Small sign makers, model builders, school workshops and electronics labs want to engrave and cut sheet on an ordinary bench: wood, plastics, circuit board and, in light passes, aluminium. They need a desktop CNC router engraver of the 300 × 400 mm class. A specialist maker will build it and sell it through dealers, who unpack it, show it running and later repair it with hand tools and parts from the trade. It is a middle-priced product: cost matters, but play or lost position would bring machines back.

The user clamps work anywhere on the bed with ordinary M6 clamps and fits cutters with 6 mm shanks. The machine takes step and direction signals from a PC's 25-pin parallel port. It works indoors, in dry air full of chips and fine dust, for several hours a day. A stop button must be within the operator's reach. After a stop or a mains failure nothing may move until someone presses start. The tool must not sink when the power goes off.

| Need | Target or limit |
|---|---|
| Yearly volume | 400 |
| Tool travel over the bed | 300 × 400 mm |
| Tool height range over the bed | from 1 mm or less to at least 50 mm |
| Cutting force at the tool | 50 N, sideways |
| Work and clamps on the bed | 10 kg |
| Traverse speed over the bed | at least 50 mm/s |
| Smallest commanded step | 0.02 mm or finer |
| Cutter speed | at least 10,000 rpm |
| Mains | 230 V, 450 W |
| Bench space for everything, cables aside | 1,000 wide × 750 deep × 500 mm high |
| Mass, complete | 30 kg at most |

# The design

**1. The bed stands still and a gantry travels**

A table that moves lengthwise must be at least as long as the work. With 400 mm of table and 400 mm of travel it sweeps 800 mm, and the bench allows 750. So the bed is fixed and the tool moves in all three directions: Y along the bed, X across it, Z up and down. The base is 548 mm long, which leaves 548 − 30 for plates − 22 for buffers − 96 for the guide block = 400 mm of Y travel; 518 mm would leave only 370.

The worst load is 50 N sideways at the cutter tip, with the tool low and the carriage in mid-span or at one end.

**2. The gantry is tied together under the bed**

One screw at each side would need two motors that never lose step against each other. I use one Y screw in the middle, below the bed, pushing a 15 mm cross member that joins both uprights. With the tool 150 mm off centre, 50 N twists the gantry by 7.5 N m. Two blocks with bushing centres 42 mm apart take it: 7,500 / (2 × 42) = 89 N per bushing.

The price is that the bed can rest only on the two end plates, 533 mm between screw rows. Three extruded planks, 130 × 15 mm each, span that gap. 100 N in the middle of one plank bends it about 0.2 mm. Their 8 mm slots take M6 hammer nuts from above.

**3. Round shafts guide the axes and tie the plates**

Profile rails would need long machined seats. Ground shafts need only a 3 mm pilot and a screw at each end, and they hold the plates apart.

- Y: two 20 mm shafts, 518 mm free. With the carriage at one end, a gantry of about 13 kg sags the nearer shaft by about 0.17 mm; a 16 mm shaft would sag 2.4 times as much.
- X: two 16 mm shafts, 80 mm apart, 410 mm free.
- Z: two 12 mm shafts with long bushings.

The left Y block is dowelled and squares the gantry. The right block is tightened only after its shaft has placed it. The right upright's dowel runs in a slot, so the X shafts alone set the gantry's width.

**4. Fine steps decide the drive**

A belt on a 20-tooth, 2 mm pulley moves 40 mm a turn, or 0.1 mm per half step. A screw with 10 mm lead gives 0.025 mm. Both miss 0.02 mm. A 12 × 4 ball screw gives 4 / 400 = 0.01 mm.

All axes use the same NEMA 23 stepper, rated 1 N m holding. At 58 mm/s the screw turns at 870 rpm, where I count on 0.35 N m: 2π × 0.35 × 0.9 / 0.004 = 495 N, against 50 N of cutting plus friction. Holding torque gives 1.4 kN; the weaker of the two angular-contact bearings takes 2.8 kN static, and the coupling takes 1.5 N m.

On Z, a slide of about 1.7 kg turns the screw back with only 0.01 N m. The motor's detent is about 0.035 N m, so no brake is needed.

Each motor stands on four 40 mm posts. Both shafts enter the 25 mm coupling by 7.5 mm, which leaves its beams free.

**5. The dust cover passes through the carriage**

The cutter can throw chips onto the X shafts. A fixed stainless sheet stands in front of them, in a 4 mm gap between X block and Z slide. The carriage's top and bottom plates bridge over and under it. Bushings have lip seals.

**6. A 300 W spindle fits the power limit**

On a 6 mm cutter, 50 N needs 0.15 N m, or 157 W at 10,000 rpm. Both supplies at full rating would deliver 500 W, before their own losses, so the speed board holds what the 300 W DC motor draws to 4.8 A at 48 V, or 230 W. With 150 W for the drives, and 85% efficiency that I count on in the supplies, the mains gives 380 / 0.85 = 447 W. For 50 N the motor then needs 68% efficiency at 10,000 rpm and 82% at 12,000, so full speed may cost some cutting force. The motor's 52 mm body sits between a saddle and a cap with four M6 screws, so a dealer can change it from the front. An ER11 chuck holds the cutter.

**7. Electronics stand apart from the chips**

A separate box of 264 × 176 × 105 mm holds a 24 V supply for the drives, a 48 V supply for the spindle, both boards and a fan. The stop station sits near the front, on a folded arm 110 mm out from the right rail. On the rail itself, the gantry would pass 10 mm from the stop button and could strike or trap a hand. A rubber foot under the arm takes the push on the button. A contactor holds itself in through the stop button; stop or mains loss drops it, and only start brings it back.

Motor cables have four 0.5 mm² cores, the spindle's two of 0.75 mm². Three cables run in the Y drag chain and two in the X chain. All plug into the back of the box.

**Making 400 a year**

- End plates, cross member, uprights, nut block and carriage parts: milled 6061, with no tooling to pay for.
- Planks, Y blocks, foot brackets and heat sink: 6063 extrusions, whose sections save most of the cutting.
- Side rails and chain tray: sawn 6063 angle.
- Back plate, dust cover, chain hanger and station arm: laser-cut, folded 304 stainless. Box cover and base: DC01 steel, powder coated. Panels and deck: flat 5052.
- Box bezels and plank end strips: moulded ABS, shaped with draft.
- Posts and knobs: turned 6061. Bearing spacers: turned steel.
- Driver board and speed board: FR4, populated and soldered.
- Bought: shafts, bushings, screws, bearings, couplings, motors, spindle, chains, supplies and switches.

**Assembly and service**

1. Fix the Y shafts to the front plate; add buffers, blocks, cross member, screw and rear plate. Then tighten the blocks.
2. Build the gantry with its carriage and Z unit, and set it on the cross member.
3. Add rails, tray, feet and bed planks, then the back plate. The right rail brings the stop station on its arm.
4. Fit saddle, spindle and cap, then chains and cables.
5. Build the box from its base upward, close it and plug in. Then screw its earth lead to the machine and test the earth.

The spindle comes out after four screws and its two leads. The box cover lifts off after four more screws and its earth lead. The fan filter's lid snaps off by hand, and its mat can be washed.

**Check against the brief**

| Target | Verdict |
|---|---|
| 400 a year | met: tooling only for extrusions and mouldings |
| Travel 300 × 400 | X met: 440 − 30 for plates − 20 for buffers − 89 for the carriage = 301 mm; Y is 400 mm only at nominal size, so the base must grow slightly to cover tolerances |
| Height 1 to 50 mm | met: 0.5 to 55.5 mm with the 57 mm long bit |
| 50 N at the tool | drive force met; stiffness to be tested, and the spindle's torque under its current limit |
| 10 kg on the bed | met, with about 0.2 mm sag if one plank takes it all |
| 50 mm/s | 58 by calculation; to be tested |
| 0.02 mm step | met: 0.01 |
| 10,000 rpm | met: 12,000 rated |
| 230 V, 450 W | to be tested: 447 W by calculation, with the spindle held to 4.8 A, perhaps at some cost in cutting force |
| Bench space | met: about 930 × 690 × 439 mm with the box at the left |
| 30 kg | to be weighed: under 29 kg by estimate |
| Stop and restart | missed at the spindle, otherwise to be tested: the contactor cuts all drives, but the spindle coasts to rest; a relay that drops with the contactor must brake it through a resistor, and the resistor's size, the relay's wiring and the stopping time have to be worked out |
| Stop button within reach | met: on the right, about 120 mm behind the front edge; the gantry passes about 120 mm from it |
| 6 mm shanks, M6 clamps, 25-pin port | met: 6 mm ER11 collet, 8 mm slots, DB25 plug on the driver board |
| Tool stays up unpowered | met by calculation |
| Hours a day in chips and dust | not shown: cover, seals and filter are drawn, but the wear of spindle brushes, guides and ball screws has to be tested |
| Repair with trade parts | missed at the two boards and the machined ball screws and shafts, which are made to order: the maker must stock them as spares |
| Middle price | not costed: parts and labour have to be priced before release |

Weak spots, all still open:

- The X shafts are the softest link. With 50 N at the lowered tip in mid-span, the tip yields about 0.2 mm if the shaft ends act as clamped, and up to 0.9 mm if they act as free. Accurate work needs light finishing passes. The buyer must say how much yield the work allows, and a test must show how the ends act. If it is too much, 20 mm X shafts would bend 2.4 times less, but they need larger bushings and a deeper X block.
- There are no encoders or limit switches. Lost steps go unnoticed, and the user zeroes on the work. That would bring machines back, so the brief's need for a position that holds is missed. Each axis needs a home switch, wired to the port, to check its position against; for the new leads the Y drag chain, full now, must be wider. The switches' places, out of the chips, and the way of their leads have to be worked out. Home switches, spindle brake and the longer base are not in the model yet and hold up its release.
- Aluminium dust in the box could bridge the 230 V terminals and start a fire, so the fan blows in through a filter mat and out at every other opening. The mat slows the air; the box's heat has to be tested that way.

design.py (build123d, millimetres) builds the pieces and their assembly, and ends with product, the parts list, where each made piece names the folder of its shop programs. Its other words: bodies: what moves as one, the first standing still; joins: how the copies of a body hold; joints: a tree, each at 0 in the pose drawn; holds_by: the pair that keeps a setting, or hand, or load; couples: gears, screws, belts and cables; cables: drawn only; order: each copy with the way it comes from, and how far; show: about six seconds of the product at work; slings: cloth or cord fast to two bodies; in_place: wound, tied or threaded where it sits; carries: the load of its use; yearly: how many are made in a year; spec: the ratings, loads, sizes and flows of such a product; drives: what moves each axis; tools: tool points with their payload; unit: two parts of one bought reducer or screw. Part 1 of 4:

FILE: design.py
"""Desktop CNC router, 300 x 400 class: fixed slotted bed, travelling gantry, 52 mm DC spindle, control box."""
import math
from itertools import accumulate

from build123d import *


UP, DOWN, LEFT, RIGHT, FRONT, BACK = (0, 0, 1), (0, 0, -1), (-1, 0, 0), (1, 0, 0), (0, -1, 0), (0, 1, 0)
SIDES = (-1, 1)
ON_FACE = (Align.CENTER, Align.CENTER, Align.MIN)
UNDER_FACE = (Align.CENTER, Align.CENTER, Align.MAX)

# ---- Shop standards
PLATE = 15
LEAD = 0.5  # lead-in of bores and seats
PITCH = {3: 0.5, 4: 0.7, 5: 0.8, 6: 1, 8: 1.25}
TAP_DRILL = {3: 2.5, 4: 3.3, 5: 4.2, 6: 5, 8: 6.8}
CLEAR = {3: 3.4, 4: 4.5, 5: 5.5, 6: 6.6, 8: 9}
SHEET_CLEAR = 3.6  # for M3 in a folded sheet
COUNTERBORE = {4: 8, 5: 9.5}
DOWEL_D, DOWEL_L, DOWEL_DEPTH = 4, 12, 6.5  # ISO 2338
DOWEL_TIGHT, DOWEL_FREE, DOWEL_LOOSE = 3.97, 4.03, 4.2  # of a jig-drilled pair, the loose one only clocks
DOWEL_SLOT, DOWEL_LEAD = 6, 0.3
PILOT_DEPTH, PILOT_PLAY = 3, 0.02  # seats of the guide shafts' ends
WASHER = {4: (4.3, 9, 0.8), 5: (5.3, 10, 1), 6: (6.4, 12, 1.6), 8: (8.4, 15, 1.6)}  # bore, outside and thickness: ISO 7089, and ISO 7092 for M8

# ---- Drives, alike on all three axes
SCREW_D, SCREW_ROOT, SCREW_LEAD = 12, 10, 4  # rolled ball screw 1204
NUT_D, NUT_L, FLANGE_D, FLANGE_T, FLANGE_FLATS, NUT_PCD = 24, 28, 40, 6, 25, 32  # ball nut SFK1204
NUT_HOLES = [(a * NUT_PCD / 2 * math.cos(math.radians(30)), b * NUT_PCD / 2 * math.sin(math.radians(30))) for a in SIDES for b in SIDES]
NUT_SEAT, NUT_TAP, NUT_GRIP = NUT_D + 0.03, 8, 2.5
POCKET_L, POCKET_W, POCKET_R, POCKET_DEPTH = 42, 26, 5.5, 6.5  # sinks the nut's flange
# Each screw is stretched between two angular-contact bearings, back to back: 2.8 and 4.4 kN of static thrust against the drive's 1.4
BEARING_D, BEARING_W, SCREW_WAY = 19, 6, 14  # 726A at the far end
NEAR_D, NEAR_W, NEAR_SEAT, NEAR_NUT_T = 22, 7, 12, 4  # 708A at the motor, sunk in the plate with its thin nut
FAR_JOURNAL, NEAR_JOURNAL, FAR_TIP, NEAR_THREAD, NEAR_TIP = 6, 8, 9, 1.3, 9
SPACER_BORE, SPACER_D, SPACER_L = 8.1, 11, 1.5
COUPLING_D, COUPLING_L, COUPLING_AT, COUPLING_SCREW = 19, 25, 1.5, 4  # each shaft goes 7.5 into its hub and leaves the beams free
POST_D, POST_L, POST_EDGE = 9, 40, 0.3
POST_THREAD, POST_STUD, POST_TAP, RELIEF_D, RELIEF_L = 5, 10, 13, 3.9, 2  # a stud into the plate, a tapped hole for the motor's screw
MOTOR_W, MOTOR_L, MOTOR_HOLES, MOTOR_PILOT, MOTOR_SHAFT = 56.4, 56, 47.14, 38.1, 6.35  # NEMA 23
MOTOR_EAR, MOTOR_FRONT, MOTOR_STACK, MOTOR_NOSE, MOTOR_TAIL, SHAFT_FLAT = 5, 10, 33, 21, 13, 0.5
MOTOR_CAP_HOLES, OUTLET_X, OUTLET_Z, OUTLET_L = 38, -16, 49, 4
POST_HOLES = [(a * MOTOR_HOLES / 2, b * MOTOR_HOLES / 2) for a in SIDES for b in SIDES]
KNOB_D, KNOB_T, KNOB_HUB_D, KNOB_HUB_L, KNOB_GAP = 48, 8, 25, 7, 0.5
KNOB_DISH_D, KNOB_DISH_FLOOR, KNOB_DISH, KNOB_BORE, KNOB_EDGE = 40, 36, 2, 6.38, 0.8

# ---- Base
BED_TOP, BED_T, BED_L = 95, 15, 570
PLANK_W, PLANKS, SLOT_PITCH = 130, 3, 32.5
SLOT_W, SLOT_ROOM, SLOT_LIP, SLOT_FLOOR, PLANK_WALL = 8, 16.5, 2, 2.5, 1.8  # slot 8 of the 30 series: M6 hammer nuts drop in from above
GROOVE_W, GROOVE_LIP = 6, 1.8
SLOTS = [(k - 1.5) * SLOT_PITCH for k in range(4)]
HOLLOWS = [k * SLOT_PITCH for k in (-1, 0, 1)]
HOLLOW_W, HOLLOW_H = SLOT_PITCH - SLOT_ROOM - 2 * PLANK_WALL, BED_T - 2 * PLANK_WALL
PLANK_X = [(k - 1) * PLANK_W for k in range(PLANKS)]
STRIP_T, STRIP_GAP, PLUG_L, PLUG_WALL, PLUG_PLAY, TONGUE_L, TONGUE_T = 2, 0.4, 6, 1.4, 0.3, 8, 1.6
FOOT_D, FOOT_H, FOOT_WEB, FOOT_X = 20, 7, 2.5, 189
ANGLE, ANGLE_T = 38.1, 3
END_W, END_H, END_CORNER, END_RELIEF = 420, 70, 5, 1.5
END_Z = FOOT_H + ANGLE_T
END_POCKET_X, END_POCKET_Z, END_POCKET_W, END_POCKET_H, END_POCKET_R, END_POCKET_DEPTH = 70, 31, 64, 42, 8, 10  # lighten the end plates from inside
FRONT_Y, BASE_L = -17, 548
REAR_Y, MID_Y = FRONT_Y + BASE_L, FRONT_Y + BASE_L / 2
END_PITCH = BASE_L - PLATE
RAIL_SCREW_Z = 30
Y_SCREW_Z, Y_SHAFT_Z, Y_SHAFT_X, Y_SHAFT_D = 41, 34, 152, 20
Y_BUFFER_D, Y_BUFFER_L = 40, 11  # stop the Y blocks 2 before the cross member meets a plate
BED_SCREWS = [x + SLOTS[k] for x in PLANK_X for k in (0, 3)]
# Stop and start buttons at the operator's hand, on an arm that keeps them clear of the gantry
ARM_L, ARM_W, ARM_H, ARM_FOOT_X = 110, 120, 34, 95
STATION_Y, STATION_Z, STATION_SIZE, STATION_LUGS, LUG_Z, LUG_T = 110, 8, (54, 90, 36), (-51, 51), 26, 3
STATION_BUTTONS, STOP_STROKE, START_STROKE, GLAND_AT, GLAND_L = [(32, -22), (32, 22)], 3, 2, (32, 12), 15

# ---- Gantry
GANTRY_Y, GANTRY_W, GANTRY_D = 441, 440, 114
CROSS_Z = 56
WINDOW_X, WINDOW_W, WINDOW_D, WINDOW_R = 76, 84, 80, 10  # lighten the cross member
UPRIGHT_Z, UPRIGHT_H, UPRIGHT_X = CROSS_Z + PLATE, 259, (GANTRY_W - PLATE) / 2
KNEE_H, SHOULDER_H, SHOULDER_SET, CROWN_SET, REAR_CORNER = 79, 240, 34, 52, 3
GANTRY_TOP, INNER_X = UPRIGHT_Z + UPRIGHT_H, GANTRY_W / 2 - PLATE
UPRIGHT_SCREWS, UPRIGHT_DOWELS = (-42, 0, 42), (-21, 21)
BRACKET_L, BRACKET_H, BRACKET_W, BRACKET_WEB, BRACKET_FOOT = 108, 30, 30, 8, 5
BRACKET_PITCH, BRACKET_SIDE_Z, BRACKET_FOOT_X, BRACKET_SINK = 76, 21, 18, 6.5
Y_BLOCK_L, Y_BLOCK_W, Y_BLOCK_WAIST, Y_BLOCK_HEAD, Y_BLOCK_DROP, Y_BLOCK_CORNER = 96, 54, 40, 18, 20, 8
Y_BLOCK_TOP = CROSS_Z - Y_SHAFT_Z
Y_BLOCK_HOLES = [(a * 21, b * 35) for a in SIDES for b in SIDES]
Y_BLOCK_DOWELS = [(s * 21, s * 20) for s in SIDES]  # the left block alone is dowelled and squares the gantry
Y_BUSH = dict(bore=Y_SHAFT_D, d=32, length=42, groove=33.7)  # LM20UU, circlip DIN 472 32
CLIP_T, GROOVE_T = 1.2, 1.3
NUT_BLOCK_W, NUT_BLOCK_L, NUT_BLOCK_H = 60, 30, 2 * (CROSS_Z - Y_SCREW_Z)
NUT_BLOCK_HOLES = [(a * 23, b * 8) for a in SIDES for b in SIDES]
X_SCREW_Y, X_SCREW_Z, X_SHAFT_PITCH, X_SHAFT_D = 470, 252, 80, 16
BUFFER_D, BUFFER_L = 32, 10  # end the X travel
BACK_T, BACK_R, BACK_H, BACK_FLANGE, BACK_CHAIN_D = 1.21, 1.5, 145, 32, 4
BACK_SCREWS = (GANTRY_TOP - 25, GANTRY_TOP - 125)
COVER_T, COVER_R, COVER_H, COVER_Y, COVER_TAB = 0.91, 1, 116, 449.5, 14
COVER_SCREW_Y, COVER_SCREWS = COVER_Y - 8, (-42, 42)

# ---- Carriage and Z slide
CARRIAGE_X, CARRIAGE_W = 109, 89
X_BLOCK_H, X_BLOCK_FRONT, X_BLOCK_BACK = 120, 18, 20
X_BUSH = dict(bore=X_SHAFT_D, d=28, length=37, groove=29.4)  # LM16UU, circlip DIN 472 28
X_BLOCK_HOLES = [(a * 36, b * 13.5) for a in SIDES for b in SIDES]
X_BLOCK_DOWELS = {side: [(a * x, 14) for a in SIDES] for side, x in ((1, 15), (-1, 10))}  # differ on top and below
Z_AHEAD, SPINDLE_AHEAD = 36, 55
Z_SCREW_Y = X_SCREW_Y - Z_AHEAD
SPINDLE_Y = Z_SCREW_Y - SPINDLE_AHEAD
TOP_Z, BOTTOM_Z = X_SCREW_Z + X_BLOCK_H / 2 + PLATE, X_SCREW_Z - X_BLOCK_H / 2 - PLATE
TOP_FRONT, TOP_NOTCH_R, TOP_CORNER, TOP_SINK, BOTTOM_FRONT, BOTTOM_SINK = 34, 29, 2, 6, 16, 2
Z_SHAFT_D, Z_SHAFT_X = 12, 28.5
Z_BUSH = dict(bore=Z_SHAFT_D, d=21, length=57)  # LM12LUU
SLIDE_Z, SLIDE_H, SLIDE_FRONT, SLIDE_BACK, SLIDE_SET_Z = 211, 64, 24, 14, 39
CLAMP_Z, CLAMP_H, CLAMP_W, CLAMP_GAP = 239, 36, 83, 0.6
SADDLE_STEP, SADDLE_SCREW_X, SADDLE_DOWEL_X, SADDLE_GRIP = 14, 33, 20, 12.5
CAP_EAR, CAP_EAR_X, CAP_NOSE, CAP_NOSE_X, CAP_EAR_R = 15, 28, 30, 13.5, 7.5
CAP_SCREWS = [(a * 36, b * 11) for a in SIDES for b in SIDES]
SPINDLE_D, SPINDLE_Z, BELL_D, FRONT_BELL, CAN_L, REAR_BELL, FAN_H = 52, 194, 50, 8, 81, 10, 28
SPINDLE_SHAFT, SPINDLE_STUB, BRUSH_Z, BRUSH_D, BRUSH_OUT = 8, 6, 80, 9, 35
CHUCK_D, CHUCK_L, CHUCK_GAP, CHUCK_THREAD, COLLET_NUT_D, COLLET_NUT_L = 16, 32, 2, 14, 19, 12  # ER11, M14 x 0.75
CUTTER_D, CUTTER_OUT, CUTTER_IN, FLUTE_L = 6, 34, 23, 22  # comes down to 0.5 over the bed; for a short bit the spindle is set up to 12 lower in its clamp
NOSE_Z = SPINDLE_Z - CHUCK_GAP - CHUCK_L - COLLET_NUT_L
MOTOR_TOP = TOP_Z + POST_L + MOTOR_L

# ---- Drag chains: 10 x 16 inside on X, 10 x 20 on Y; the heading of each link, from the fixed end
LINK, CHAIN_H, X_CHAIN_W, Y_CHAIN_W, CHAIN_SIDE, CHAIN_BAR = 18, 15, 21, 25, 2.4, 2
Y_CHAIN_X, Y_CHAIN_START = -(GANTRY_W + Y_CHAIN_W) / 2, 530
Y_CHAIN = [0] * 18 + [10, 42, 76, 110, 138, 156, 163, 167, 169, 171, 172, 173, 174, 175, 176, 178] + [180] * 5
X_CHAIN_Y, X_CHAIN_START = 477.5, -220
X_CHAIN = [0] * 21 + [8, 35, 62, 89, 118, 145, 170] + [180] * 3
CHAIN_SCREWS = [(7.5, -4), (7.5, 4)]  # along and across the fixed end link
CHAIN_END_SCREWS = (5, 13)  # from the moving end
HANGER_T, HANGER_R, HANGER_TAB, HANGER_LIP, HANGER_W, HANGER_PAD = 1.9, 2, 14, 14, 30, 2.4

# ---- Control box: x across, y from the front to the back, z from its underside
BOX_AT, BOX_TURN, BOX_W, BOX_D, BOX_H, BOX_R = (-375, 397), 17, 264, 176, 105, 3
BOX_FOOT_D, BOX_FOOT_H, BOX_FEET = 22, 18, [(a * 98, BOX_D / 2 + b * 44) for a in SIDES for b in SIDES]  # beside the screws' heads; the box stands clear over the chain tray
SHEET, SHEET_R, PANEL_T = 0.91, 1.5, 1.21
BEZEL_L, BEZEL_LIP, BEZEL_WALL, BEZEL_RIM, BEZEL_RECESS, BEZEL_SEAT, BEZEL_LEDGE, BEZEL_DRAFT = 15, 8, 3.4, 3.6, 3.7, 2.4, 8, 0.6
BOSS_D, BOSS_L, PAD_W, PAD_T, TAPPING_PILOT, TAPPING_CLEAR = 6, 6.5, 8, 1.6, 2.3, 3.4
LIP_PLAY, INSERT_D, INSERT_L = 0.3, 4, 4  # the cover's sides touch only the pads with their M3 inserts
PANEL_W, PANEL_H = BOX_W - 2 * BEZEL_RIM - 0.8, BOX_H - 2 * BEZEL_RIM - 0.8
PANEL_SCREWS = [(a * (BOX_W / 2 - 9.5), b * (BOX_H / 2 - 9)) for a in SIDES for b in SIDES]
MIDDLE_SCREWS = [(0, b * PANEL_SCREWS[-1][1]) for b in SIDES]  # used on the rear panel, which takes the pull of the plugs
PANEL_FACE = BEZEL_RECESS - PANEL_T
SHELL_L, SHELL_SCREW, SHELL_SCREW_Z, BASE_SCREW_X = BOX_D - 2 * BEZEL_L, BEZEL_LIP / 2, 30, 95
SHELL_SCREW_Y = (BEZEL_L + SHELL_SCREW, BOX_D - BEZEL_L - SHELL_SCREW)
VENTS, VENT_PITCH, VENT_W, VENT_H = 15, 7, 3, 24
BASE_W, BASE_FLANGE, BASE_FLANGE_L = BOX_W - 2 * SHEET - 0.6, 10, 124
ROCKER_AT, ROCKER_CUT, DIAL_AT, RED_LAMP_AT, GREEN_LAMP_AT = (-77, 27), (22.2, 28.2), (-7, 29), (-46, 29), (20, 33)
DIAL_D, DIAL_L, POT_THREAD, LAMP_D = 15, 16, 7, 3
POT_LUG, LUG_SIZE = 7.8, (1.2, 2.8)  # keeps the potentiometer from turning
# Rear panel and all that the box holds
INLET_AT, INLET_CUT = (-108, 36), (27.2, 31.2)
FILTER_W, FILTER_BASE, FILTER_LID, MAT_Z, MAT_T = 53, 2, 1.5, 4.4, 4  # outside the fan's grille; the mat lies on the heads of the fan's screws
# The fan blows in above and below the deck: air passes boards and heat sink to the side vents, and the supplies to the base's slots
FAN_AT, FAN_W, FAN_T, FAN_HOLES, GRILLE, GRILLE_PITCH = (-64, 46), 50, 10, 40, (26, 38, 44, 46, 44, 38, 26), 6
AIR_SLOT, AIR_ROWS, AIR_END = (20, 4), [(-30 + 26 * k, y) for k in range(6) for y in (28, 97)], [(x, y) for x in (114, 122) for y in (70, 96)]
SOCKET_D, SOCKET_Z = 16, 84
SOCKETS, STOP_SOCKET = [(22 + 28 * k, SOCKET_Z) for k in range(4)], (-20, SOCKET_Z)  # GX16: spindle, Z, X, Y; the stop and start buttons
PORT_SHELL, PORT_WALL, PORT_CUT, PORT_FLANK = (38.96, 8.36, 2.6), 0.4, (42.5, 11.4, 3.4), 10  # D-sub 25 to IEC 60807-3: the plug's shell inside, and the cut-out
PORT_HOLES, PORT_HOLE_D, PORT_RISE, PORT_INSET = 47.1, 3.2, 6.3, 9.12
SUPPLY_48, SUPPLY_48_AT = (215, 62, 31), (3, 63)
SUPPLY_24, SUPPLY_24_AT = (190, 52, 26), (16, 126)
PILLAR_L, PILLARS = 45, [(-60, 27), (120, 27), (120, 132), (-88.5, 97.5)]
DECK_Z, DECK_LEFT, DECK_RIGHT, DECK_FRONT, DECK_REAR = SHEET + PILLAR_L, -93, 126, 8, 138
DECK_WINDOW = (35, 16, 3)  # under each driver chip, for the soldering iron
GROMMET_L, GROMMET_DEPTH, GROMMET_WALL = 54, 3, 1
CONTACTOR_AT, CONTACTOR_SIZE, CONTACTOR_EARS, EAR_T = (-65, 64), (45, 57, 47), [(15, -33), (-15, 33)], 3
POLES, POLE_Z = {"mains": -17, "spare": -8.5, "24 V": 0, "hold": 8.5, "coil": 17}, 27
STANDOFF_L, STANDOFF_D, BOARD_T = 8, 4.2, 1.6
BOARD_Z = DECK_Z + STANDOFF_L
DRIVER_AT, DRIVER_SIZE, DRIVER_HOLES = (38, 121), (150, 100), [(a * x, y) for a in SIDES for x, y in ((70, -44), (70, 11), (21, -20))]
SPEED_AT, SPEED_SIZE, SPEED_HOLES = (30, 29), (128, 40), [(x, s * 16) for x in (-60, -20, 60) for s in SIDES]
CHIP_X, CHIP_W, CHIP_H, CHIP_T, CHIP_LIFT, CHIP_SCREWS = (-42, 0, 42), 36, 16, 4.5, 5, (-14.8, 14.8)  # TB6560AHQ, HZIP25
CHIP_PINS = [((12 - k) * 1.27, 3 + 4 * (k % 2)) for k in range(25)]  # from the middle of the chip's back
PORT_X, PORT_Y = 20, BOX_D - BEZEL_RECESS - DRIVER_AT[1]  # its flange bears on the rear panel
DRIVER_PLUGS = {"supply": (-62, -8), **{axis: (x, -20) for axis, x in zip("ZXY", CHIP_X)}, "fan": (-66, 26), "lamp": (-68, -30)}
SPEED_PLUGS = {"supply": (54, 0), "motor": (-12, 0), "dial": (-58, 4.5), "lamp": (-58, -6.5)}
SINK_L, SINK_H, SINK_D, SINK_BACK, SINK_FOOT, FIN_T, FINS, SINK_SCREWS = 124, 47, 20, 5, 5, 2, 6, (-50, 50)
SINK_Y = DRIVER_AT[1] - DRIVER_SIZE[1] / 2
CHIP_SCREW_Z = BOARD_Z + BOARD_T + CHIP_LIFT + CHIP_H / 2
EARTH_AT, TAG_T, TAG_L = (-104, 108), 0.8, 13
FRONT_EARTH_AT, REAR_EARTH_AT, STUD_FLANGE, EARTH_NUT_T = (-100, 78), (108, 24), 0.8, 3.2


# ======== Features

def on(point, normal):
    """A place on a face: z points out of it."""
    return Plane(point, z_dir=normal).location


def drilled(points, normal, d, depth, point=False):
    with Locations(*[on(p, normal) for p in points]):
        Cylinder(d / 2, depth, align=UNDER_FACE, mode=Mode.SUBTRACT)
        if point:
            with Locations((0, 0, -depth)):
                Cone(0, d / 2, 0.3 * d, align=UNDER_FACE, mode=Mode.SUBTRACT)


def countersunk(points, normal, d, hole):
    with Locations(*[on(p, normal) for p in points]):
        Cone(hole / 2, d / 2, (d - hole) / 2, align=UNDER_FACE, mode=Mode.SUBTRACT)


def bored(points, normal, d, depth):
    """A flat-bottomed seat with its lead-in."""
    drilled(points, normal, d, depth)
    countersunk(points, normal, d + 2 * LEAD, d)


def tapped(points, normal, m, depth, through=False):
    drilled(points, normal, m, depth)
    if not through:
        drilled(points, normal, TAP_DRILL[m], depth + 2 * PITCH[m], point=True)


def dowelled(points, normal, d):
    drilled(points, normal, d, DOWEL_DEPTH + 1, point=True)
    countersunk(points, normal, d + 2 * DOWEL_LEAD, d)


def outline(corners):
    """A closed outline through corners (u, v) or (u, v, radius)."""
    with BuildSketch() as sketch:
        with BuildLine():
            Polyline(*[c[:2] for c in corners], close=True)
        make_face()
        for radius in sorted({c[2] for c in corners if len(c) > 2}):
            fillet([v for v in sketch.vertices() if any(c[2:] == (radius,) and math.dist(c[:2], (v.X, v.Y)) < 1e-6 for c in corners)], radius)
    return sketch.sketch


def mirrored(half):
    """The whole of an outline that is symmetric about u = 0."""
    return half + [(-c[0], *c[1:]) for c in reversed(half)]


def turned(profile, mode=Mode.ADD):
    """Revolves (radius, z) about z."""
    revolve(Plane.XZ * outline(profile), Axis.Z, mode=mode)


def rod(d, z0, z1, mode=Mode.ADD):
    with Locations((0, 0, z0)):
        Cylinder(d / 2, z1 - z0, align=ON_FACE, mode=mode)


def block(x0, x1, y0, y1, z0, z1, mode=Mode.ADD):
    with Locations((x0, y0, z0)):
        Box(x1 - x0, y1 - y0, z1 - z0, align=Align.MIN, mode=mode)


def hexagon(flats, z0, z1, mode=Mode.ADD):
    extrude(Plane.XY.offset(z0) * outline([(flats / math.sqrt(3) * math.cos(k * math.pi / 3), flats / math.sqrt(3) * math.sin(k * math.pi / 3)) for k in range(6)]), z1 - z0, dir=UP, mode=mode)


def bearing_seat(motor):
    """Diameter and depth, at the motor or at the far end."""
    return (NEAR_D, NEAR_SEAT) if motor else (BEARING_D, BEARING_W)


# ======== Base. The end plates have their outer face at y = 0 and their underside at z = 0.

END_OUTLINE = mirrored([(END_W / 2 - END_RELIEF, 0), (END_W / 2, END_RELIEF), (END_W / 2, END_H - END_CORNER), (END_W / 2 - END_CORNER, END_H)])
END_BEARING = [(0, 0, Y_SCREW_Z - END_Z)]
END_SHAFTS = [(s * Y_SHAFT_X, PLATE, Y_SHAFT_Z - END_Z) for s in SIDES]
END_POSTS = [(u, 0, Y_SCREW_Z - END_Z + v) for u, v in POST_HOLES]
END_EARTH = [(110, 0, END_H / 2)]
END_POCKETS = [(s * END_POCKET_X, PLATE, END_POCKET_Z) for s in SIDES]
END_TAPS = [([(x, PLATE / 2, END_H) for x in BED_SCREWS], UP, 4, 11),
            ([(s * FOOT_X, PLATE / 2, 0) for s in SIDES], DOWN, 4, 9),
            *[([(s * END_W / 2, PLATE / 2, RAIL_SCREW_Z - END_Z)], (s, 0, 0), 4, 12) for s in SIDES]]


def end_pocket(centre):
    return Plane(centre, x_dir=RIGHT, z_dir=BACK) * RectangleRounded(END_POCKET_W, END_POCKET_H, END_POCKET_R)


def end_plate(motor):
    pockets = [end_pocket(centre) for centre in END_POCKETS]
    with BuildPart() as plate:
        extrude(Plane.XZ * outline(END_OUTLINE), PLATE, dir=BACK)
        for pocket in pockets:
            extrude(pocket, END_POCKET_DEPTH, dir=FRONT, mode=Mode.SUBTRACT)
        bored(END_BEARING, FRONT, *bearing_seat(motor))
        drilled(END_BEARING, FRONT, SCREW_WAY, PLATE)
        bored(END_SHAFTS, BACK, Y_SHAFT_D + PILOT_PLAY, PILOT_DEPTH)
        drilled(END_SHAFTS, BACK, CLEAR[8], PLATE)
        for holes in END_TAPS:
            tapped(*holes)
        if motor:
            tapped(END_POSTS, FRONT, POST_THREAD, PLATE, through=True)
            tapped(END_EARTH, FRONT, 4, PLATE, through=True)
    return plate.part


def make_front_plate():
    return end_plate(motor=False)


def make_rear_plate():
    return end_plate(motor=True)


# The angles lie along y with their heel on the axis.
ANGLE_SECTION = [(0, 0), (ANGLE, 0), (ANGLE, ANGLE_T), (ANGLE_T, ANGLE_T), (ANGLE_T, ANGLE), (0, ANGLE)]
ANGLE_HOLES = [(0, s * END_PITCH / 2, RAIL_SCREW_Z - FOOT_H) for s in SIDES]
RAIL_X = END_W / 2 + ANGLE_T
RAIL_FEET = [(RAIL_X - FOOT_X, s * END_PITCH / 2, 0) for s in SIDES]
RAIL_STATION = [(0, MID_Y - STATION_Y - v, STATION_Z + LUG_Z - FOOT_H) for v in STATION_LUGS]  # used on the right
TRAY_TAPS = [(-Y_CHAIN_X - RAIL_X + across, MID_Y - Y_CHAIN_START + along, ANGLE_T) for along, across in CHAIN_SCREWS]


def make_side_rail():
    with BuildPart() as rail:
        extrude(Plane.XZ * outline(ANGLE_SECTION), BASE_L / 2, both=True)
        drilled(ANGLE_HOLES + RAIL_STATION, LEFT, CLEAR[4], ANGLE_T)
        drilled(RAIL_FEET, DOWN, CLEAR[4], ANGLE_T)
    return rail.part


def make_chain_tray():
    with BuildPart() as tray:
        extrude(Plane.XZ * outline(ANGLE_SECTION), BASE_L / 2, both=True)
        drilled(ANGLE_HOLES, LEFT, CLEAR[4], ANGLE_T)
        tapped(TRAY_TAPS, UP, 3, ANGLE_T, through=True)
    return tray.part


def make_station_arm():
    """Its inner flange lies on the rail at x = 0, its web on a foot at z = 0; the outer flange carries the station."""
    bend, lug = HANGER_R + HANGER_T, STATION_Z + LUG_Z - FOOT_H
    section = [(0, 0, bend), (ARM_L, 0, bend), (ARM_L, ARM_H), (ARM_L - HANGER_T, ARM_H), (ARM_L - HANGER_T, HANGER_T, HANGER_R),
               (HANGER_T, HANGER_T, HANGER_R), (HANGER_T, ARM_H), (0, ARM_H)]
    with BuildPart() as arm:
        extrude(Plane.XZ * outline(section), ARM_W / 2, both=True)
        drilled([(0, v, lug) for v in STATION_LUGS], LEFT, CLEAR[4], HANGER_T)
        drilled([(ARM_L, v, lug) for v in STATION_LUGS], RIGHT, CLEAR[4], HANGER_T)
        drilled([(ARM_FOOT_X, 0, 0)], DOWN, CLEAR[4], HANGER_T)
    return arm.part


def plank_section():
    """Across and up from the middle of the underside: four T-slots, three hollows, a groove in each edge."""
    edge, root, mid, lip = PLANK_W / 2, SLOTS[-1] + SLOT_ROOM / 2 + PLANK_WALL, BED_T / 2, BED_T - SLOT_LIP
    groove = [(edge, mid - GROOVE_W / 2), (edge - GROOVE_LIP, mid - GROOVE_W / 2), (edge - GROOVE_LIP, PLANK_WALL), (root, PLANK_WALL, 0.5)]
    half = [(edge, 0, 0.5), *groove, *[(c[0], BED_T - c[1], *c[2:]) for c in reversed(groove)], (edge, BED_T, 0.5)]
    slot = mirrored([(SLOT_W / 2, BED_T, 0.5), (SLOT_W / 2, lip), (SLOT_ROOM / 2, lip, 0.5), (SLOT_ROOM / 2, SLOT_FLOOR, 0.5)])
    half += [(x + c[0], *c[1:]) for x in (SLOTS[3], SLOTS[2]) for c in slot]
    hollows = [[(x + a * HOLLOW_W / 2, mid + b * HOLLOW_H / 2, 1) for a, b in ((-1, -1), (1, -1), (1, 1), (-1, 1))] for x in HOLLOWS]
    return mirrored(half), hollows


PLANK_HOLES = [(SLOTS[k], s * END_PITCH / 2, SLOT_FLOOR) for k in (0, 3) for s in SIDES]


def make_bed_plank():
    rim, hollows = plank_section()
    with BuildPart() as plank:
        extrude(Plane.XZ * outline(rim), BED_L / 2, both=True)
        for hollow in hollows:
            extrude(Plane.XZ * outline(hollow), BED_L / 2, both=True, mode=Mode.SUBTRACT)
        drilled(PLANK_HOLES, UP, CLEAR[4], SLOT_FLOOR)
    return plank.part


def make_end_strip():
    """Bonded to the plank's end at z = 0; three spigots place it in the hollows, two tongues lie in the edge grooves."""
    with BuildPart() as strip:
        with BuildSketch():
            RectangleRounded(PLANK_W - STRIP_GAP, BED_T, 0.6)
        extrude(amount=-STRIP_T)
        with BuildSketch():
            with Locations(*[(x, 0) for x in HOLLOWS]):
                RectangleRounded(HOLLOW_W - 2 * PLUG_PLAY, HOLLOW_H - 2 * PLUG_PLAY, 1.5)
        extrude(amount=PLUG_L, taper=1)
        with BuildSketch():
            with Locations(*[(x, 0) for x in HOLLOWS]):
                RectangleRounded(HOLLOW_W - 2 * (PLUG_PLAY + PLUG_WALL), HOLLOW_H - 2 * (PLUG_PLAY + PLUG_WALL), 0.6)
        extrude(amount=PLUG_L, taper=-1, mode=Mode.SUBTRACT)
        with BuildSketch():
            with Locations(*[(s * (PLANK_W - STRIP_GAP - TONGUE_T - 0.4) / 2, 0) for s in SIDES]):
                Rectangle(TONGUE_T, GROOVE_W - 2 * PLUG_PLAY)
        extrude(amount=TONGUE_L, taper=1)
    return strip.part


# ======== Gantry

CROSS_BLOCKS = [(s * Y_SHAFT_X + x, y, PLATE) for s in SIDES for x, y in Y_BLOCK_HOLES] + [(x, y, PLATE) for x, y in NUT_BLOCK_HOLES]
CROSS_UPRIGHTS = [(s * UPRIGHT_X, y, PLATE) for s in SIDES for y in UPRIGHT_SCREWS]
CROSS_DOWELS = [(-UPRIGHT_X, y, PLATE) for y in UPRIGHT_DOWELS]
CROSS_SLOT = (UPRIGHT_X, UPRIGHT_DOWELS[1], PLATE)  # the right upright's dowel runs in it, so that the X shafts alone set the gantry's width
CROSS_BLOCK_DOWELS = [(x - Y_SHAFT_X, y, 0) for x, y in Y_BLOCK_DOWELS]
CROSS_BRACKETS = [(a * (INNER_X - BRACKET_FOOT_X), b * BRACKET_PITCH / 2, PLATE) for a in SIDES for b in SIDES]
CROSS_SINK = 6


def make_cross_member():
    with BuildPart() as member:
        with BuildSketch():
            Rectangle(GANTRY_W, GANTRY_D)
            with GridLocations(2 * WINDOW_X, 0, 2, 1):
                RectangleRounded(WINDOW_W, WINDOW_D, WINDOW_R, mode=Mode.SUBTRACT)
        extrude(amount=PLATE)
        drilled(CROSS_BLOCKS + CROSS_UPRIGHTS, UP, CLEAR[5], PLATE)
        drilled(CROSS_BLOCKS, UP, COUNTERBORE[5], CROSS_SINK)
        tapped(CROSS_BRACKETS, UP, 5, PLATE, through=True)
        dowelled(CROSS_DOWELS, UP, DOWEL_TIGHT)
        dowelled(CROSS_BLOCK_DOWELS, DOWN, DOWEL_FREE)
        with BuildSketch(Plane(CROSS_SLOT)):
            SlotOverall(DOWEL_SLOT, DOWEL_FREE)
        extrude(amount=-DOWEL_DEPTH, mode=Mode.SUBTRACT)
        chamfer(member.edges(Select.LAST).group_by(Axis.Z)[-1], DOWEL_LEAD)
    return member.part


def bush_seats(points, normal, bush, length):
    """From one end of a block: half of the through bore for two bushings, and the groove of their circlip."""
    bored(points, normal, bush["d"], length / 2)
    drilled([Vector(p) - Vector(normal) * (length / 2 - bush["length"] - GROOVE_T) for p in points], normal, bush["groove"], GROOVE_T)


Y_BLOCK_SECTION = mirrored([(Y_BLOCK_WAIST / 2 - Y_BLOCK_CORNER, -Y_BLOCK_DROP), (Y_BLOCK_WAIST / 2, Y_BLOCK_CORNER - Y_BLOCK_DROP), (Y_BLOCK_WAIST / 2, Y_BLOCK_TOP - Y_BLOCK_HEAD, 1),
                            (Y_BLOCK_W / 2, Y_BLOCK_TOP - Y_BLOCK_HEAD), (Y_BLOCK_W / 2, Y_BLOCK_TOP)])
Y_BLOCK_TAPS = ([(x, y, Y_BLOCK_TOP) for x, y in Y_BLOCK_HOLES], UP, 5, 12.5)
Y_BLOCK_PINS = [(x, y, Y_BLOCK_TOP) for x, y in Y_BLOCK_DOWELS]


def make_y_block():
    with BuildPart() as housing:
        extrude(Plane.XZ * outline(Y_BLOCK_SECTION), Y_BLOCK_L / 2, both=True)
        for s in SIDES:
            bush_seats([(0, s * Y_BLOCK_L / 2, 0)], (0, s, 0), Y_BUSH, Y_BLOCK_L)
        tapped(*Y_BLOCK_TAPS)
        dowelled(Y_BLOCK_PINS, UP, DOWEL_TIGHT)
    return housing.part


NUT_BLOCK_TAPS = ([(x, y, NUT_BLOCK_H / 2) for x, y in NUT_BLOCK_HOLES], UP, 5, 12.5)
NUT_BLOCK_FLANGE = [(u, NUT_BLOCK_L / 2, v) for u, v in NUT_HOLES]


def make_nut_block():
    with BuildPart() as housing:
        Box(NUT_BLOCK_W, NUT_BLOCK_L, NUT_BLOCK_H)
        bored([(0, NUT_BLOCK_L / 2, 0)], BACK, NUT_SEAT, NUT_BLOCK_L)
        tapped(NUT_BLOCK_FLANGE, BACK, 3, NUT_TAP)
        tapped(*NUT_BLOCK_TAPS)
    return housing.part


def chain_pins(headings):
    """The pivots of a drag chain, along and up from its fixed end."""
    return list(accumulate(headings, lambda p, a: (p[0] + LINK * math.cos(math.radians(a)), p[1] + LINK * math.sin(math.radians(a))), initial=(0, 0)))


Y_CHAIN_Z, X_CHAIN_Z = END_Z + CHAIN_H / 2, GANTRY_TOP + BACK_T + CHAIN_H / 2
Y_CHAIN_END = (Y_CHAIN_START - chain_pins(Y_CHAIN)[-1][0], Y_CHAIN_Z + chain_pins(Y_CHAIN)[-1][1])
X_CHAIN_END = (X_CHAIN_START + chain_pins(X_CHAIN)[-1][0], X_CHAIN_Z + chain_pins(X_CHAIN)[-1][1])

# The uprights stand on the middle of their foot; side is -1 on the left and 1 on the right.
UPRIGHT_OUTLINE = [(-GANTRY_D / 2, 0), (GANTRY_D / 2, 0), (GANTRY_D / 2, UPRIGHT_H - REAR_CORNER), (GANTRY_D / 2 - REAR_CORNER, UPRIGHT_H),
                   (CROWN_SET - GANTRY_D / 2, UPRIGHT_H), (SHOULDER_SET - GANTRY_D / 2, SHOULDER_H), (-GANTRY_D / 2, KNEE_H)]


def upright_holes(side):
    outer, y, z = side * PLATE / 2, X_SCREW_Y - GANTRY_Y, X_SCREW_Z - UPRIGHT_Z
    return dict(bearing=[(outer, y, z)],
                shafts=[(-outer, y, z + s * X_SHAFT_PITCH / 2) for s in SIDES],
                bracket=[(outer, s * BRACKET_PITCH / 2, BRACKET_SIDE_Z) for s in SIDES],
                cover=[(-outer, COVER_SCREW_Y - GANTRY_Y, z + v) for v in COVER_SCREWS],
                posts=[(outer, y + u, z + v) for u, v in POST_HOLES if side < 0],
                chain=[(outer, Y_CHAIN_END[0] - GANTRY_Y - u, Y_CHAIN_END[1] - UPRIGHT_Z) for u in CHAIN_END_SCREWS if side < 0],
                dowels=[([(0, v, 0)], DOWN, d) for v, d in zip(UPRIGHT_DOWELS, (DOWEL_LOOSE, DOWEL_FREE) if side < 0 else (None, DOWEL_TIGHT)) if d],
                edges=[([(0, v, 0) for v in UPRIGHT_SCREWS], DOWN, 5, 11.5),
                       ([(0, GANTRY_D / 2, v - UPRIGHT_Z) for v in BACK_SCREWS], BACK, 4, 10),
                       *[([(X_CHAIN_START + u + UPRIGHT_X, X_CHAIN_Y - GANTRY_Y + v, UPRIGHT_H) for u, v in CHAIN_SCREWS], UP, 3, 8)] * (side < 0)])


def upright(side):
    holes, outward, inward = upright_holes(side), (side, 0, 0), (-side, 0, 0)
    with BuildPart() as plate:
        extrude(Plane.YZ * outline(UPRIGHT_OUTLINE), PLATE / 2, both=True)
        bored(holes["bearing"], outward, *bearing_seat(side < 0))
        drilled(holes["bearing"], outward, SCREW_WAY, PLATE)
        bored(holes["shafts"], inward, X_SHAFT_D + PILOT_PLAY, PILOT_DEPTH)
        drilled(holes["shafts"], inward, CLEAR[6], PLATE)
        drilled(holes["bracket"], outward, CLEAR[5], PLATE)
        drilled(holes["bracket"], outward, COUNTERBORE[5], BRACKET_SINK)
        tapped(holes["cover"], inward, 3, NUT_TAP)
        for dowel in holes["dowels"]:
            dowelled(*dowel)
        for edge in holes["edges"]:
            tapped(*edge)
        if side < 0:
            tapped(holes["posts"], outward, POST_THREAD, PLATE, through=True)
            tapped(holes["chain"], outward, 3, NUT_TAP)
    return plate.part


def make_left_upright():
    return upright(-1)


def make_right_upright():
    return upright(1)


BRACKET_SECTION = [(0, 0), (BRACKET_W, 0), (BRACKET_W, BRACKET_FOOT, 0.5), (BRACKET_WEB, BRACKET_FOOT, 2), (BRACKET_WEB, BRACKET_H, 0.5), (0, BRACKET_H)]
BRACKET_TAPS = [(0, s * BRACKET_PITCH / 2, BRACKET_SIDE_Z) for s in SIDES]
BRACKET_HOLES = [(BRACKET_FOOT_X, s * BRACKET_PITCH / 2, 0) for s in SIDES]


def make_foot_bracket():
    with BuildPart() as bracket:
        extrude(Plane.XZ * outline(BRACKET_SECTION), BRACKET_L / 2, both=True)
        tapped(BRACKET_TAPS, LEFT, 5, BRACKET_WEB, through=True)
        drilled(BRACKET_HOLES, DOWN, CLEAR[5], BRACKET_FOOT)
    return bracket.part


BACK_HOLES = [(s * UPRIGHT_X, z - GANTRY_TOP) for s in SIDES for z in BACK_SCREWS]
BACK_CHAIN_HOLES = [(X_CHAIN_START + u, X_CHAIN_Y + v - GANTRY_Y - GANTRY_D / 2) for u, v in CHAIN_SCREWS]


def make_back_plate():
    """Its inner corner lies on the x axis; the folded top carries the X chain."""
    section = [(0, -BACK_H), (BACK_T, -BACK_H), (BACK_T, BACK_T, BACK_R + BACK_T), (-BACK_FLANGE, BACK_T), (-BACK_FLANGE, 0), (0, 0, BACK_R)]
    with BuildPart() as sheet:
        extrude(Plane.YZ * outline(section), GANTRY_W / 2, both=True)
        drilled([(x, 0, z) for x, z in BACK_HOLES], FRONT, CLEAR[4], BACK_T)
        drilled([(x, y, 0) for x, y in BACK_CHAIN_HOLES], DOWN, BACK_CHAIN_D, BACK_T)
    return sheet.part


def make_dust_cover():
    """Its face is y = 0; a tab at each end is folded forward onto the upright, and gives the tenths that the gantry's width strays."""
    section = mirrored([(INNER_X - COVER_T, 0, COVER_R), (INNER_X - COVER_T, -COVER_TAB), (INNER_X, -COVER_TAB), (INNER_X, COVER_T, COVER_R + COVER_T)])
    with BuildPart() as sheet:
        extrude(outline(section), COVER_H / 2, both=True)
        for s in SIDES:
            drilled([(s * INNER_X, COVER_SCREW_Y - COVER_Y, z) for z in COVER_SCREWS], (s, 0, 0), SHEET_CLEAR, COVER_T)
    return sheet.part


# ======== Carriage

def x_bush_holes(side):
    return [(side * CARRIAGE_W / 2, 0, s * X_SHAFT_PITCH / 2) for s in SIDES]


def x_block_top(side):
    return [(x, y, side * X_BLOCK_H / 2) for x, y in X_BLOCK_HOLES], [(x, y, side * X_BLOCK_H / 2) for x, y in X_BLOCK_DOWELS[side]]


X_BLOCK_FLANGE = [(CARRIAGE_W / 2 - POCKET_DEPTH, v, u) for u, v in NUT_HOLES]
X_BLOCK_TAP = 8.2


def make_x_block():
    with BuildPart() as housing:
        block(-CARRIAGE_W / 2, CARRIAGE_W / 2, -X_BLOCK_FRONT, X_BLOCK_BACK, -X_BLOCK_H / 2, X_BLOCK_H / 2)
        with BuildSketch(Plane.YZ.offset(CARRIAGE_W / 2)):
            RectangleRounded(POCKET_W, POCKET_L, POCKET_R)
        extrude(amount=-POCKET_DEPTH, mode=Mode.SUBTRACT)
        bored([(CARRIAGE_W / 2 - POCKET_DEPTH, 0, 0)], RIGHT, NUT_SEAT, NUT_L)
        drilled([(-CARRIAGE_W / 2, 0, 0)], LEFT, NUT_D - 4, CARRIAGE_W)
        tapped(X_BLOCK_FLANGE, RIGHT, 3, NUT_TAP)
        for s in SIDES:
            bush_seats(x_bush_holes(s), (s, 0, 0), X_BUSH, CARRIAGE_W)
            screws, dowels = x_block_top(s)
            tapped(screws, (0, 0, s), 4, X_BLOCK_TAP)
            dowelled(dowels, (0, 0, s), DOWEL_TIGHT)
    return housing.part


# The top and bottom plates have their origin on the Z screw, in their outer face; side is 1 on top and -1 below.
def z_plate_outline(side):
    front, back = TOP_FRONT if side > 0 else BOTTOM_FRONT, Z_AHEAD + X_BLOCK_BACK
    with BuildSketch() as sketch:
        add(outline(mirrored([(CARRIAGE_W / 2 - TOP_CORNER, -front), (CARRIAGE_W / 2, TOP_CORNER - front), (CARRIAGE_W / 2, back)])))
        if side > 0:
            with Locations((0, -SPINDLE_AHEAD)):
                Circle(TOP_NOTCH_R, mode=Mode.SUBTRACT)
    return sketch.sketch


def z_plate_holes(side):
    return dict(shafts=[(s * Z_SHAFT_X, 0, -side * PLATE) for s in SIDES],
                screws=[(x, Z_AHEAD + y, 0) for x, y in X_BLOCK_HOLES],
                dowels=[(x, Z_AHEAD + y, -side * PLATE) for x, y in X_BLOCK_DOWELS[side]],
                posts=[(u, v, 0) for u, v in POST_HOLES if side > 0])


def z_plate(side):
    holes, outward, inward = z_plate_holes(side), (0, 0, side), (0, 0, -side)
    with BuildPart() as plate:
        extrude(z_plate_outline(side), PLATE, dir=inward)
        bored([(0, 0, 0)], outward, *bearing_seat(side > 0))
        drilled([(0, 0, 0)], outward, SCREW_WAY, PLATE)
        bored(holes["shafts"], inward, Z_SHAFT_D + PILOT_PLAY, PILOT_DEPTH)
        drilled(holes["shafts"], inward, CLEAR[5], PLATE)
        drilled(holes["screws"], outward, CLEAR[4], PLATE)
        drilled(holes["screws"], outward, COUNTERBORE[4], TOP_SINK if side > 0 else BOTTOM_SINK)
        dowelled(holes["dowels"], inward, DOWEL_FREE)
        if side > 0:
            tapped(holes["posts"], outward, POST_THREAD, PLATE, through=True)
    return plate.part


def make_top_plate():
    return z_plate(1)


def make_bottom_plate():
    return z_plate(-1)


SLIDE_BUSHES = [(s * Z_SHAFT_X, 0, SLIDE_H) for s in SIDES]
SLIDE_FLANGE = [(u, v, POCKET_DEPTH) for u, v in NUT_HOLES]
SLIDE_POCKET = mirrored([(POCKET_L / 2, -POCKET_W / 2, POCKET_R), (POCKET_L / 2, SLIDE_BACK + POCKET_W / 2, POCKET_R)])
SLIDE_SADDLE = [(s * SADDLE_SCREW_X, -SLIDE_FRONT, CLAMP_Z - SLIDE_Z) for s in SIDES]
SLIDE_DOWELS = [(s * SADDLE_DOWEL_X, -SLIDE_FRONT, CLAMP_Z - SLIDE_Z) for s in SIDES]
SLIDE_SETS = [(s * Z_SHAFT_X, -SLIDE_FRONT, SLIDE_SET_Z) for s in SIDES]
SLIDE_TAP = 9


def make_z_slide():
    with BuildPart() as slide:
        block(-CARRIAGE_W / 2, CARRIAGE_W / 2, -SLIDE_FRONT, SLIDE_BACK, 0, SLIDE_H)
        bored(SLIDE_BUSHES, UP, Z_BUSH["d"], SLIDE_H)
        extrude(outline(SLIDE_POCKET), POCKET_DEPTH, dir=UP, mode=Mode.SUBTRACT)
        bored([(0, 0, POCKET_DEPTH)], DOWN, NUT_SEAT, NUT_L)
        drilled([(0, 0, SLIDE_H)], UP, SCREW_WAY, SLIDE_H)
        tapped(SLIDE_FLANGE, DOWN, 3, NUT_TAP)
        tapped(SLIDE_SADDLE, FRONT, 5, SLIDE_TAP)
        tapped(SLIDE_SETS, FRONT, 4, SLIDE_FRONT - Z_BUSH["d"] / 2 + 1, through=True)
        dowelled(SLIDE_DOWELS, FRONT, DOWEL_TIGHT)
    return slide.part


# Saddle and cap have their origin on the spindle's axis, at half their height.
SADDLE_BACK = SPINDLE_AHEAD - SLIDE_FRONT
SADDLE_TAPS = [(x, CLAMP_GAP / 2, z) for x, z in CAP_SCREWS]
SADDLE_HOLES = [(s * SADDLE_SCREW_X, CLAMP_GAP / 2, 0) for s in SIDES]
SADDLE_DOWELS = [(s * SADDLE_DOWEL_X, SADDLE_BACK, 0) for s in SIDES]
SADDLE_SINK, SADDLE_TAP = SADDLE_BACK - CLAMP_GAP / 2 - SADDLE_GRIP, 17
CAP_HOLES = [(x, -CLAMP_GAP / 2, z) for x, z in CAP_SCREWS]


def saddle_outline():
    jog = (CARRIAGE_W - CLAMP_W) / 2
    with BuildSketch() as sketch:
        add(outline(mirrored([(CLAMP_W / 2, CLAMP_GAP / 2), (CLAMP_W / 2, SADDLE_BACK - SADDLE_STEP - jog, 8), (CARRIAGE_W / 2, SADDLE_BACK - SADDLE_STEP), (CARRIAGE_W / 2, SADDLE_BACK)])))
        Circle(SPINDLE_D / 2, mode=Mode.SUBTRACT)
    return sketch.sketch


def make_spindle_saddle():
    with BuildPart() as saddle:
        extrude(saddle_outline(), CLAMP_H / 2, both=True)
        tapped(SADDLE_TAPS, FRONT, 6, SADDLE_TAP)
        drilled(SADDLE_HOLES, FRONT, CLEAR[5], SADDLE_BACK)
        drilled(SADDLE_HOLES, FRONT, COUNTERBORE[5], SADDLE_SINK)
        dowelled(SADDLE_DOWELS, BACK, DOWEL_FREE)
    return saddle.part


def cap_outline():
    with BuildSketch() as sketch:
        add(outline(mirrored([(CAP_NOSE_X, -CAP_NOSE), (CAP_EAR_X, -CAP_EAR, CAP_EAR_R), (CLAMP_W / 2, -CAP_EAR), (CLAMP_W / 2, -CLAMP_GAP / 2)])))
        Circle(SPINDLE_D / 2, mode=Mode.SUBTRACT)
    return sketch.sketch


def make_clamp_cap():
    with BuildPart() as cap:
        extrude(cap_outline(), CLAMP_H / 2, both=True)
        drilled(CAP_HOLES, BACK, CLEAR[6], CAP_EAR)
    return cap.part


# The hanger lies on the Z motor, with its origin on the motor's axis; the X chain's moving end hangs under it.
HANGER_X0 = X_CHAIN_END[0] - CARRIAGE_X - 3
HANGER_Y1 = X_CHAIN_Y - Z_SCREW_Y + X_CHAIN_W / 2 + HANGER_R + 0.5
HANGER_FLAT = [(-MOTOR_CAP_HOLES / 2 - 5, HANGER_TAB, 2), (HANGER_X0 + HANGER_W, HANGER_TAB, 2), (HANGER_X0 + HANGER_W, HANGER_Y1 + HANGER_T), (HANGER_X0, HANGER_Y1 + HANGER_T),
               (HANGER_X0, MOTOR_W / 2, 2), (-MOTOR_CAP_HOLES / 2 - 5, MOTOR_W / 2, 2)]
HANGER_MOTOR = [(s * MOTOR_CAP_HOLES / 2, MOTOR_CAP_HOLES / 2, 0) for s in SIDES]
HANGER_CHAIN = [(X_CHAIN_END[0] - CARRIAGE_X + u, X_CHAIN_Y - Z_SCREW_Y, 0) for u in CHAIN_END_SCREWS]


def make_chain_hanger():
    section = [(0, 0), (HANGER_Y1, 0, HANGER_R), (HANGER_Y1, -HANGER_LIP), (HANGER_Y1 + HANGER_T, -HANGER_LIP), (HANGER_Y1 + HANGER_T, HANGER_T, HANGER_R + HANGER_T), (0, HANGER_T)]
    with BuildPart() as hanger:
        extrude(Plane.YZ * outline(section), MOTOR_W, both=True)
        extrude(outline(HANGER_FLAT), 2 * HANGER_LIP, both=True, mode=Mode.INTERSECT)
        drilled(HANGER_MOTOR + HANGER_CHAIN, DOWN, CLEAR[3], HANGER_T)
    return hanger.part


# ======== Turned pieces of the drives

def make_motor_post():
    """Its shoulder is z = 0."""
    r, stud = POST_D / 2, POST_THREAD / 2
    with BuildPart() as post:
        turned([(0, -POST_STUD), (stud - LEAD, -POST_STUD), (stud, LEAD - POST_STUD), (stud, -RELIEF_L), (RELIEF_D / 2, -RELIEF_L), (RELIEF_D / 2, 0),
                (r - POST_EDGE, 0), (r, POST_EDGE), (r, POST_L - POST_EDGE), (r - POST_EDGE, POST_L), (0, POST_L)])
        tapped([(0, 0, POST_L)], UP, POST_THREAD, POST_TAP)
        countersunk([(0, 0, POST_L)], UP, POST_THREAD + 2 * POST_EDGE, POST_THREAD)
    return post.part


def make_bearing_spacer():
    with BuildPart() as spacer:
        rod(SPACER_D, 0, SPACER_L)
        rod(SPACER_BORE, 0, SPACER_L, Mode.SUBTRACT)
    return spacer.part


KNOB_L = KNOB_HUB_L + KNOB_T
KNOB_SETS = [((0, -KNOB_HUB_D / 2, KNOB_HUB_L / 2), FRONT), ((-KNOB_HUB_D / 2, 0, KNOB_HUB_L / 2), LEFT)]


def make_knob():
    with BuildPart() as knob:
        turned([(KNOB_BORE / 2 + LEAD, 0), (KNOB_HUB_D / 2 - LEAD, 0), (KNOB_HUB_D / 2, LEAD), (KNOB_HUB_D / 2, KNOB_HUB_L), (KNOB_D / 2 - KNOB_EDGE, KNOB_HUB_L),
                (KNOB_D / 2, KNOB_HUB_L + KNOB_EDGE), (KNOB_D / 2, KNOB_L - KNOB_EDGE), (KNOB_D / 2 - KNOB_EDGE, KNOB_L), (KNOB_DISH_D / 2, KNOB_L),
                (KNOB_DISH_FLOOR / 2, KNOB_L - KNOB_DISH), (KNOB_BORE / 2, KNOB_L - KNOB_DISH), (KNOB_BORE / 2, LEAD)])
        for point, normal in KNOB_SETS:
            tapped([point], normal, 4, KNOB_HUB_D / 2 - 2, through=True)
    return knob.part


# ======== Control box

BEZEL_SIDE_HOLES = [((s * (BOX_W / 2 - SHEET), SHELL_SCREW_Z - BOX_H / 2, BEZEL_L + SHELL_SCREW), (s, 0, 0)) for s in SIDES]
BEZEL_BASE_HOLES = [((s * BASE_SCREW_X, SHEET - BOX_H / 2, BEZEL_L + SHELL_SCREW), FRONT) for s in SIDES]
BEZEL_PILOT_DEPTH = BEZEL_WALL + PAD_T - SHEET + 0.5

def bezel_window():
    """The opening in the panel's seat, with a pad left for each boss."""
    x, y, (u, v) = BOX_W / 2 - BEZEL_LEDGE, BOX_H / 2 - BEZEL_LEDGE, PANEL_SCREWS[-1]
    pad = BOSS_D - 1
    quarter = [(pad, pad - v, 3), (pad, -y, 1), (u - pad, -y, 1), (u - pad, pad - v, 3), (x, pad - v, 1)]
    return outline(mirrored(quarter + [(c[0], -c[1], c[2]) for c in reversed(quarter)]))


def bezel_moulding():
    """z runs from the outer face into the box; the lip carries cover and base."""
    floor, depth = BEZEL_RECESS + BEZEL_SEAT, BEZEL_L + BEZEL_LIP
    with BuildPart() as bezel:
        with BuildSketch(Plane.XY.offset(BEZEL_L)):
            RectangleRounded(BOX_W, BOX_H, BOX_R)
        extrude(amount=-BEZEL_L, taper=BEZEL_DRAFT)
        chamfer(bezel.faces().sort_by(Axis.Z)[0].edges(), 1)
        with BuildSketch(Plane.XY.offset(BEZEL_L)):
            RectangleRounded(BOX_W - 2 * (SHEET + LIP_PLAY), BOX_H - 2 * SHEET, BOX_R - 1)
        extrude(amount=BEZEL_LIP, taper=BEZEL_DRAFT)
        with BuildSketch(Plane.XY.offset(BEZEL_L)):
            with Locations((0, SHELL_SCREW_Z - BOX_H / 2)):
                Rectangle(BOX_W - 2 * SHEET, PAD_W)
        extrude(amount=BEZEL_LIP, taper=BEZEL_DRAFT)
        with BuildSketch(Plane.XY.offset(depth)):
            RectangleRounded(BOX_W - 2 * BEZEL_WALL, BOX_H - 2 * BEZEL_WALL, 1.2)
        extrude(amount=floor - depth, taper=BEZEL_DRAFT, mode=Mode.SUBTRACT)
        with BuildSketch():
            RectangleRounded(BOX_W - 2 * BEZEL_RIM, BOX_H - 2 * BEZEL_RIM, 1)
        extrude(amount=BEZEL_RECESS, taper=BEZEL_DRAFT, mode=Mode.SUBTRACT)
        extrude(bezel_window(), floor, dir=UP, mode=Mode.SUBTRACT)
        with BuildSketch(Plane.XY.offset(floor)):
            with Locations(*[(math.copysign(BOX_W / 2 - BEZEL_WALL, p[0]), p[1]) for p, _ in BEZEL_SIDE_HOLES]):
                Rectangle(2 * PAD_T, PAD_W)
            with Locations(*[(p[0], BEZEL_WALL - BOX_H / 2) for p, _ in BEZEL_BASE_HOLES]):
                Rectangle(PAD_W, 2 * PAD_T)
        extrude(amount=depth - floor, taper=BEZEL_DRAFT)
        with BuildSketch(Plane.XY.offset(floor)):
            with Locations(*PANEL_SCREWS, *MIDDLE_SCREWS):
                Circle(BOSS_D / 2)
        extrude(amount=BOSS_L, taper=1)
        drilled([(u, v, BEZEL_RECESS) for u, v in PANEL_SCREWS + MIDDLE_SCREWS], DOWN, TAPPING_PILOT, BEZEL_SEAT + BOSS_L)
    return bezel.part


def make_bezel():
    with BuildPart() as bezel:
        add(bezel_moulding())
        for point, normal in BEZEL_SIDE_HOLES + BEZEL_BASE_HOLES:
            drilled([point], normal, INSERT_D, BEZEL_PILOT_DEPTH)
    return bezel.part


def shell_side():
    """The openings in each side of the cover, as (y, z) of the box."""
    with BuildSketch() as sketch:
        with Locations((BOX_D / 2, BOX_H / 2)), GridLocations(VENT_PITCH, 0, VENTS, 1):
            SlotOverall(VENT_H, VENT_W, rotation=90)
        with Locations(*[(y, SHELL_SCREW_Z) for y in SHELL_SCREW_Y]):
            Circle(SHEET_CLEAR / 2)
    return sketch.sketch


def make_box_cover():
    section = mirrored([(BOX_W / 2 - SHEET, BOX_H - SHEET, SHEET_R), (BOX_W / 2 - SHEET, 0), (BOX_W / 2, 0), (BOX_W / 2, BOX_H, SHEET_R + SHEET)])
    with BuildPart() as cover:
        extrude(Plane.XZ.offset(-BEZEL_L) * outline(section), SHELL_L, dir=BACK)
        extrude(Plane.YZ * shell_side(), BOX_W, both=True, mode=Mode.SUBTRACT)
    return cover.part


def supply_holes(size, at=(0, 0)):
    return [(at[0] + a * (size[0] / 2 - 30), at[1] + b * (size[1] / 2 - 10)) for a in SIDES for b in SIDES]


SUPPLY_SCREWS = supply_holes(SUPPLY_48, SUPPLY_48_AT) + supply_holes(SUPPLY_24, SUPPLY_24_AT)
BASE_SCREWS = [(s * BASE_SCREW_X, y) for s in SIDES for y in SHELL_SCREW_Y]
BASE_NOTCH = BASE_W / 2 - 4


def base_holes():
    with BuildSketch() as sketch:
        for points, d in ((BASE_SCREWS, SHEET_CLEAR), (SUPPLY_SCREWS, CLEAR[3]), (PILLARS, CLEAR[3]), ([EARTH_AT], CLEAR[4])):
            with Locations(*points):
                Circle(d / 2)
        for points, turn in ((AIR_ROWS, 0), (AIR_END, 90)):
            with Locations(*points):
                SlotOverall(*AIR_SLOT, rotation=turn)
    return sketch.sketch


def make_box_base():
    section = mirrored([(BASE_W / 2, 0, SHEET_R + SHEET), (BASE_W / 2, BASE_FLANGE), (BASE_W / 2 - SHEET, BASE_FLANGE), (BASE_W / 2 - SHEET, SHEET, SHEET_R)])
    with BuildPart() as base:
        extrude(Plane.XZ.offset(-(BOX_D - BASE_FLANGE_L) / 2) * outline(section), BASE_FLANGE_L, dir=BACK)
        block(-BASE_NOTCH, BASE_NOTCH, BEZEL_L, BOX_D - BEZEL_L, 0, SHEET)
        extrude(base_holes(), SHEET, dir=UP, mode=Mode.SUBTRACT)
    return base.part


def panel_blank():
    """Panels are drawn as (x, z) of the box."""
    with BuildSketch() as sketch:
        with Locations((0, BOX_H / 2)):
            RectangleRounded(PANEL_W, PANEL_H, 1)
            with Locations(*PANEL_SCREWS):
                Circle(TAPPING_CLEAR / 2, mode=Mode.SUBTRACT)
    return sketch.sketch


def front_panel_flat():
    with BuildSketch() as sketch:
        add(panel_blank())
        with Locations(ROCKER_AT):
            Rectangle(*ROCKER_CUT, mode=Mode.SUBTRACT)
        with Locations(DIAL_AT):
            Circle(POT_THREAD / 2 + 0.15, mode=Mode.SUBTRACT)
            with Locations((POT_LUG, 0)):
                Rectangle(*[v + 0.4 for v in LUG_SIZE], mode=Mode.SUBTRACT)
        with Locations(RED_LAMP_AT, GREEN_LAMP_AT):
            Circle(LAMP_D / 2 + 0.15, mode=Mode.SUBTRACT)
    return sketch.sketch
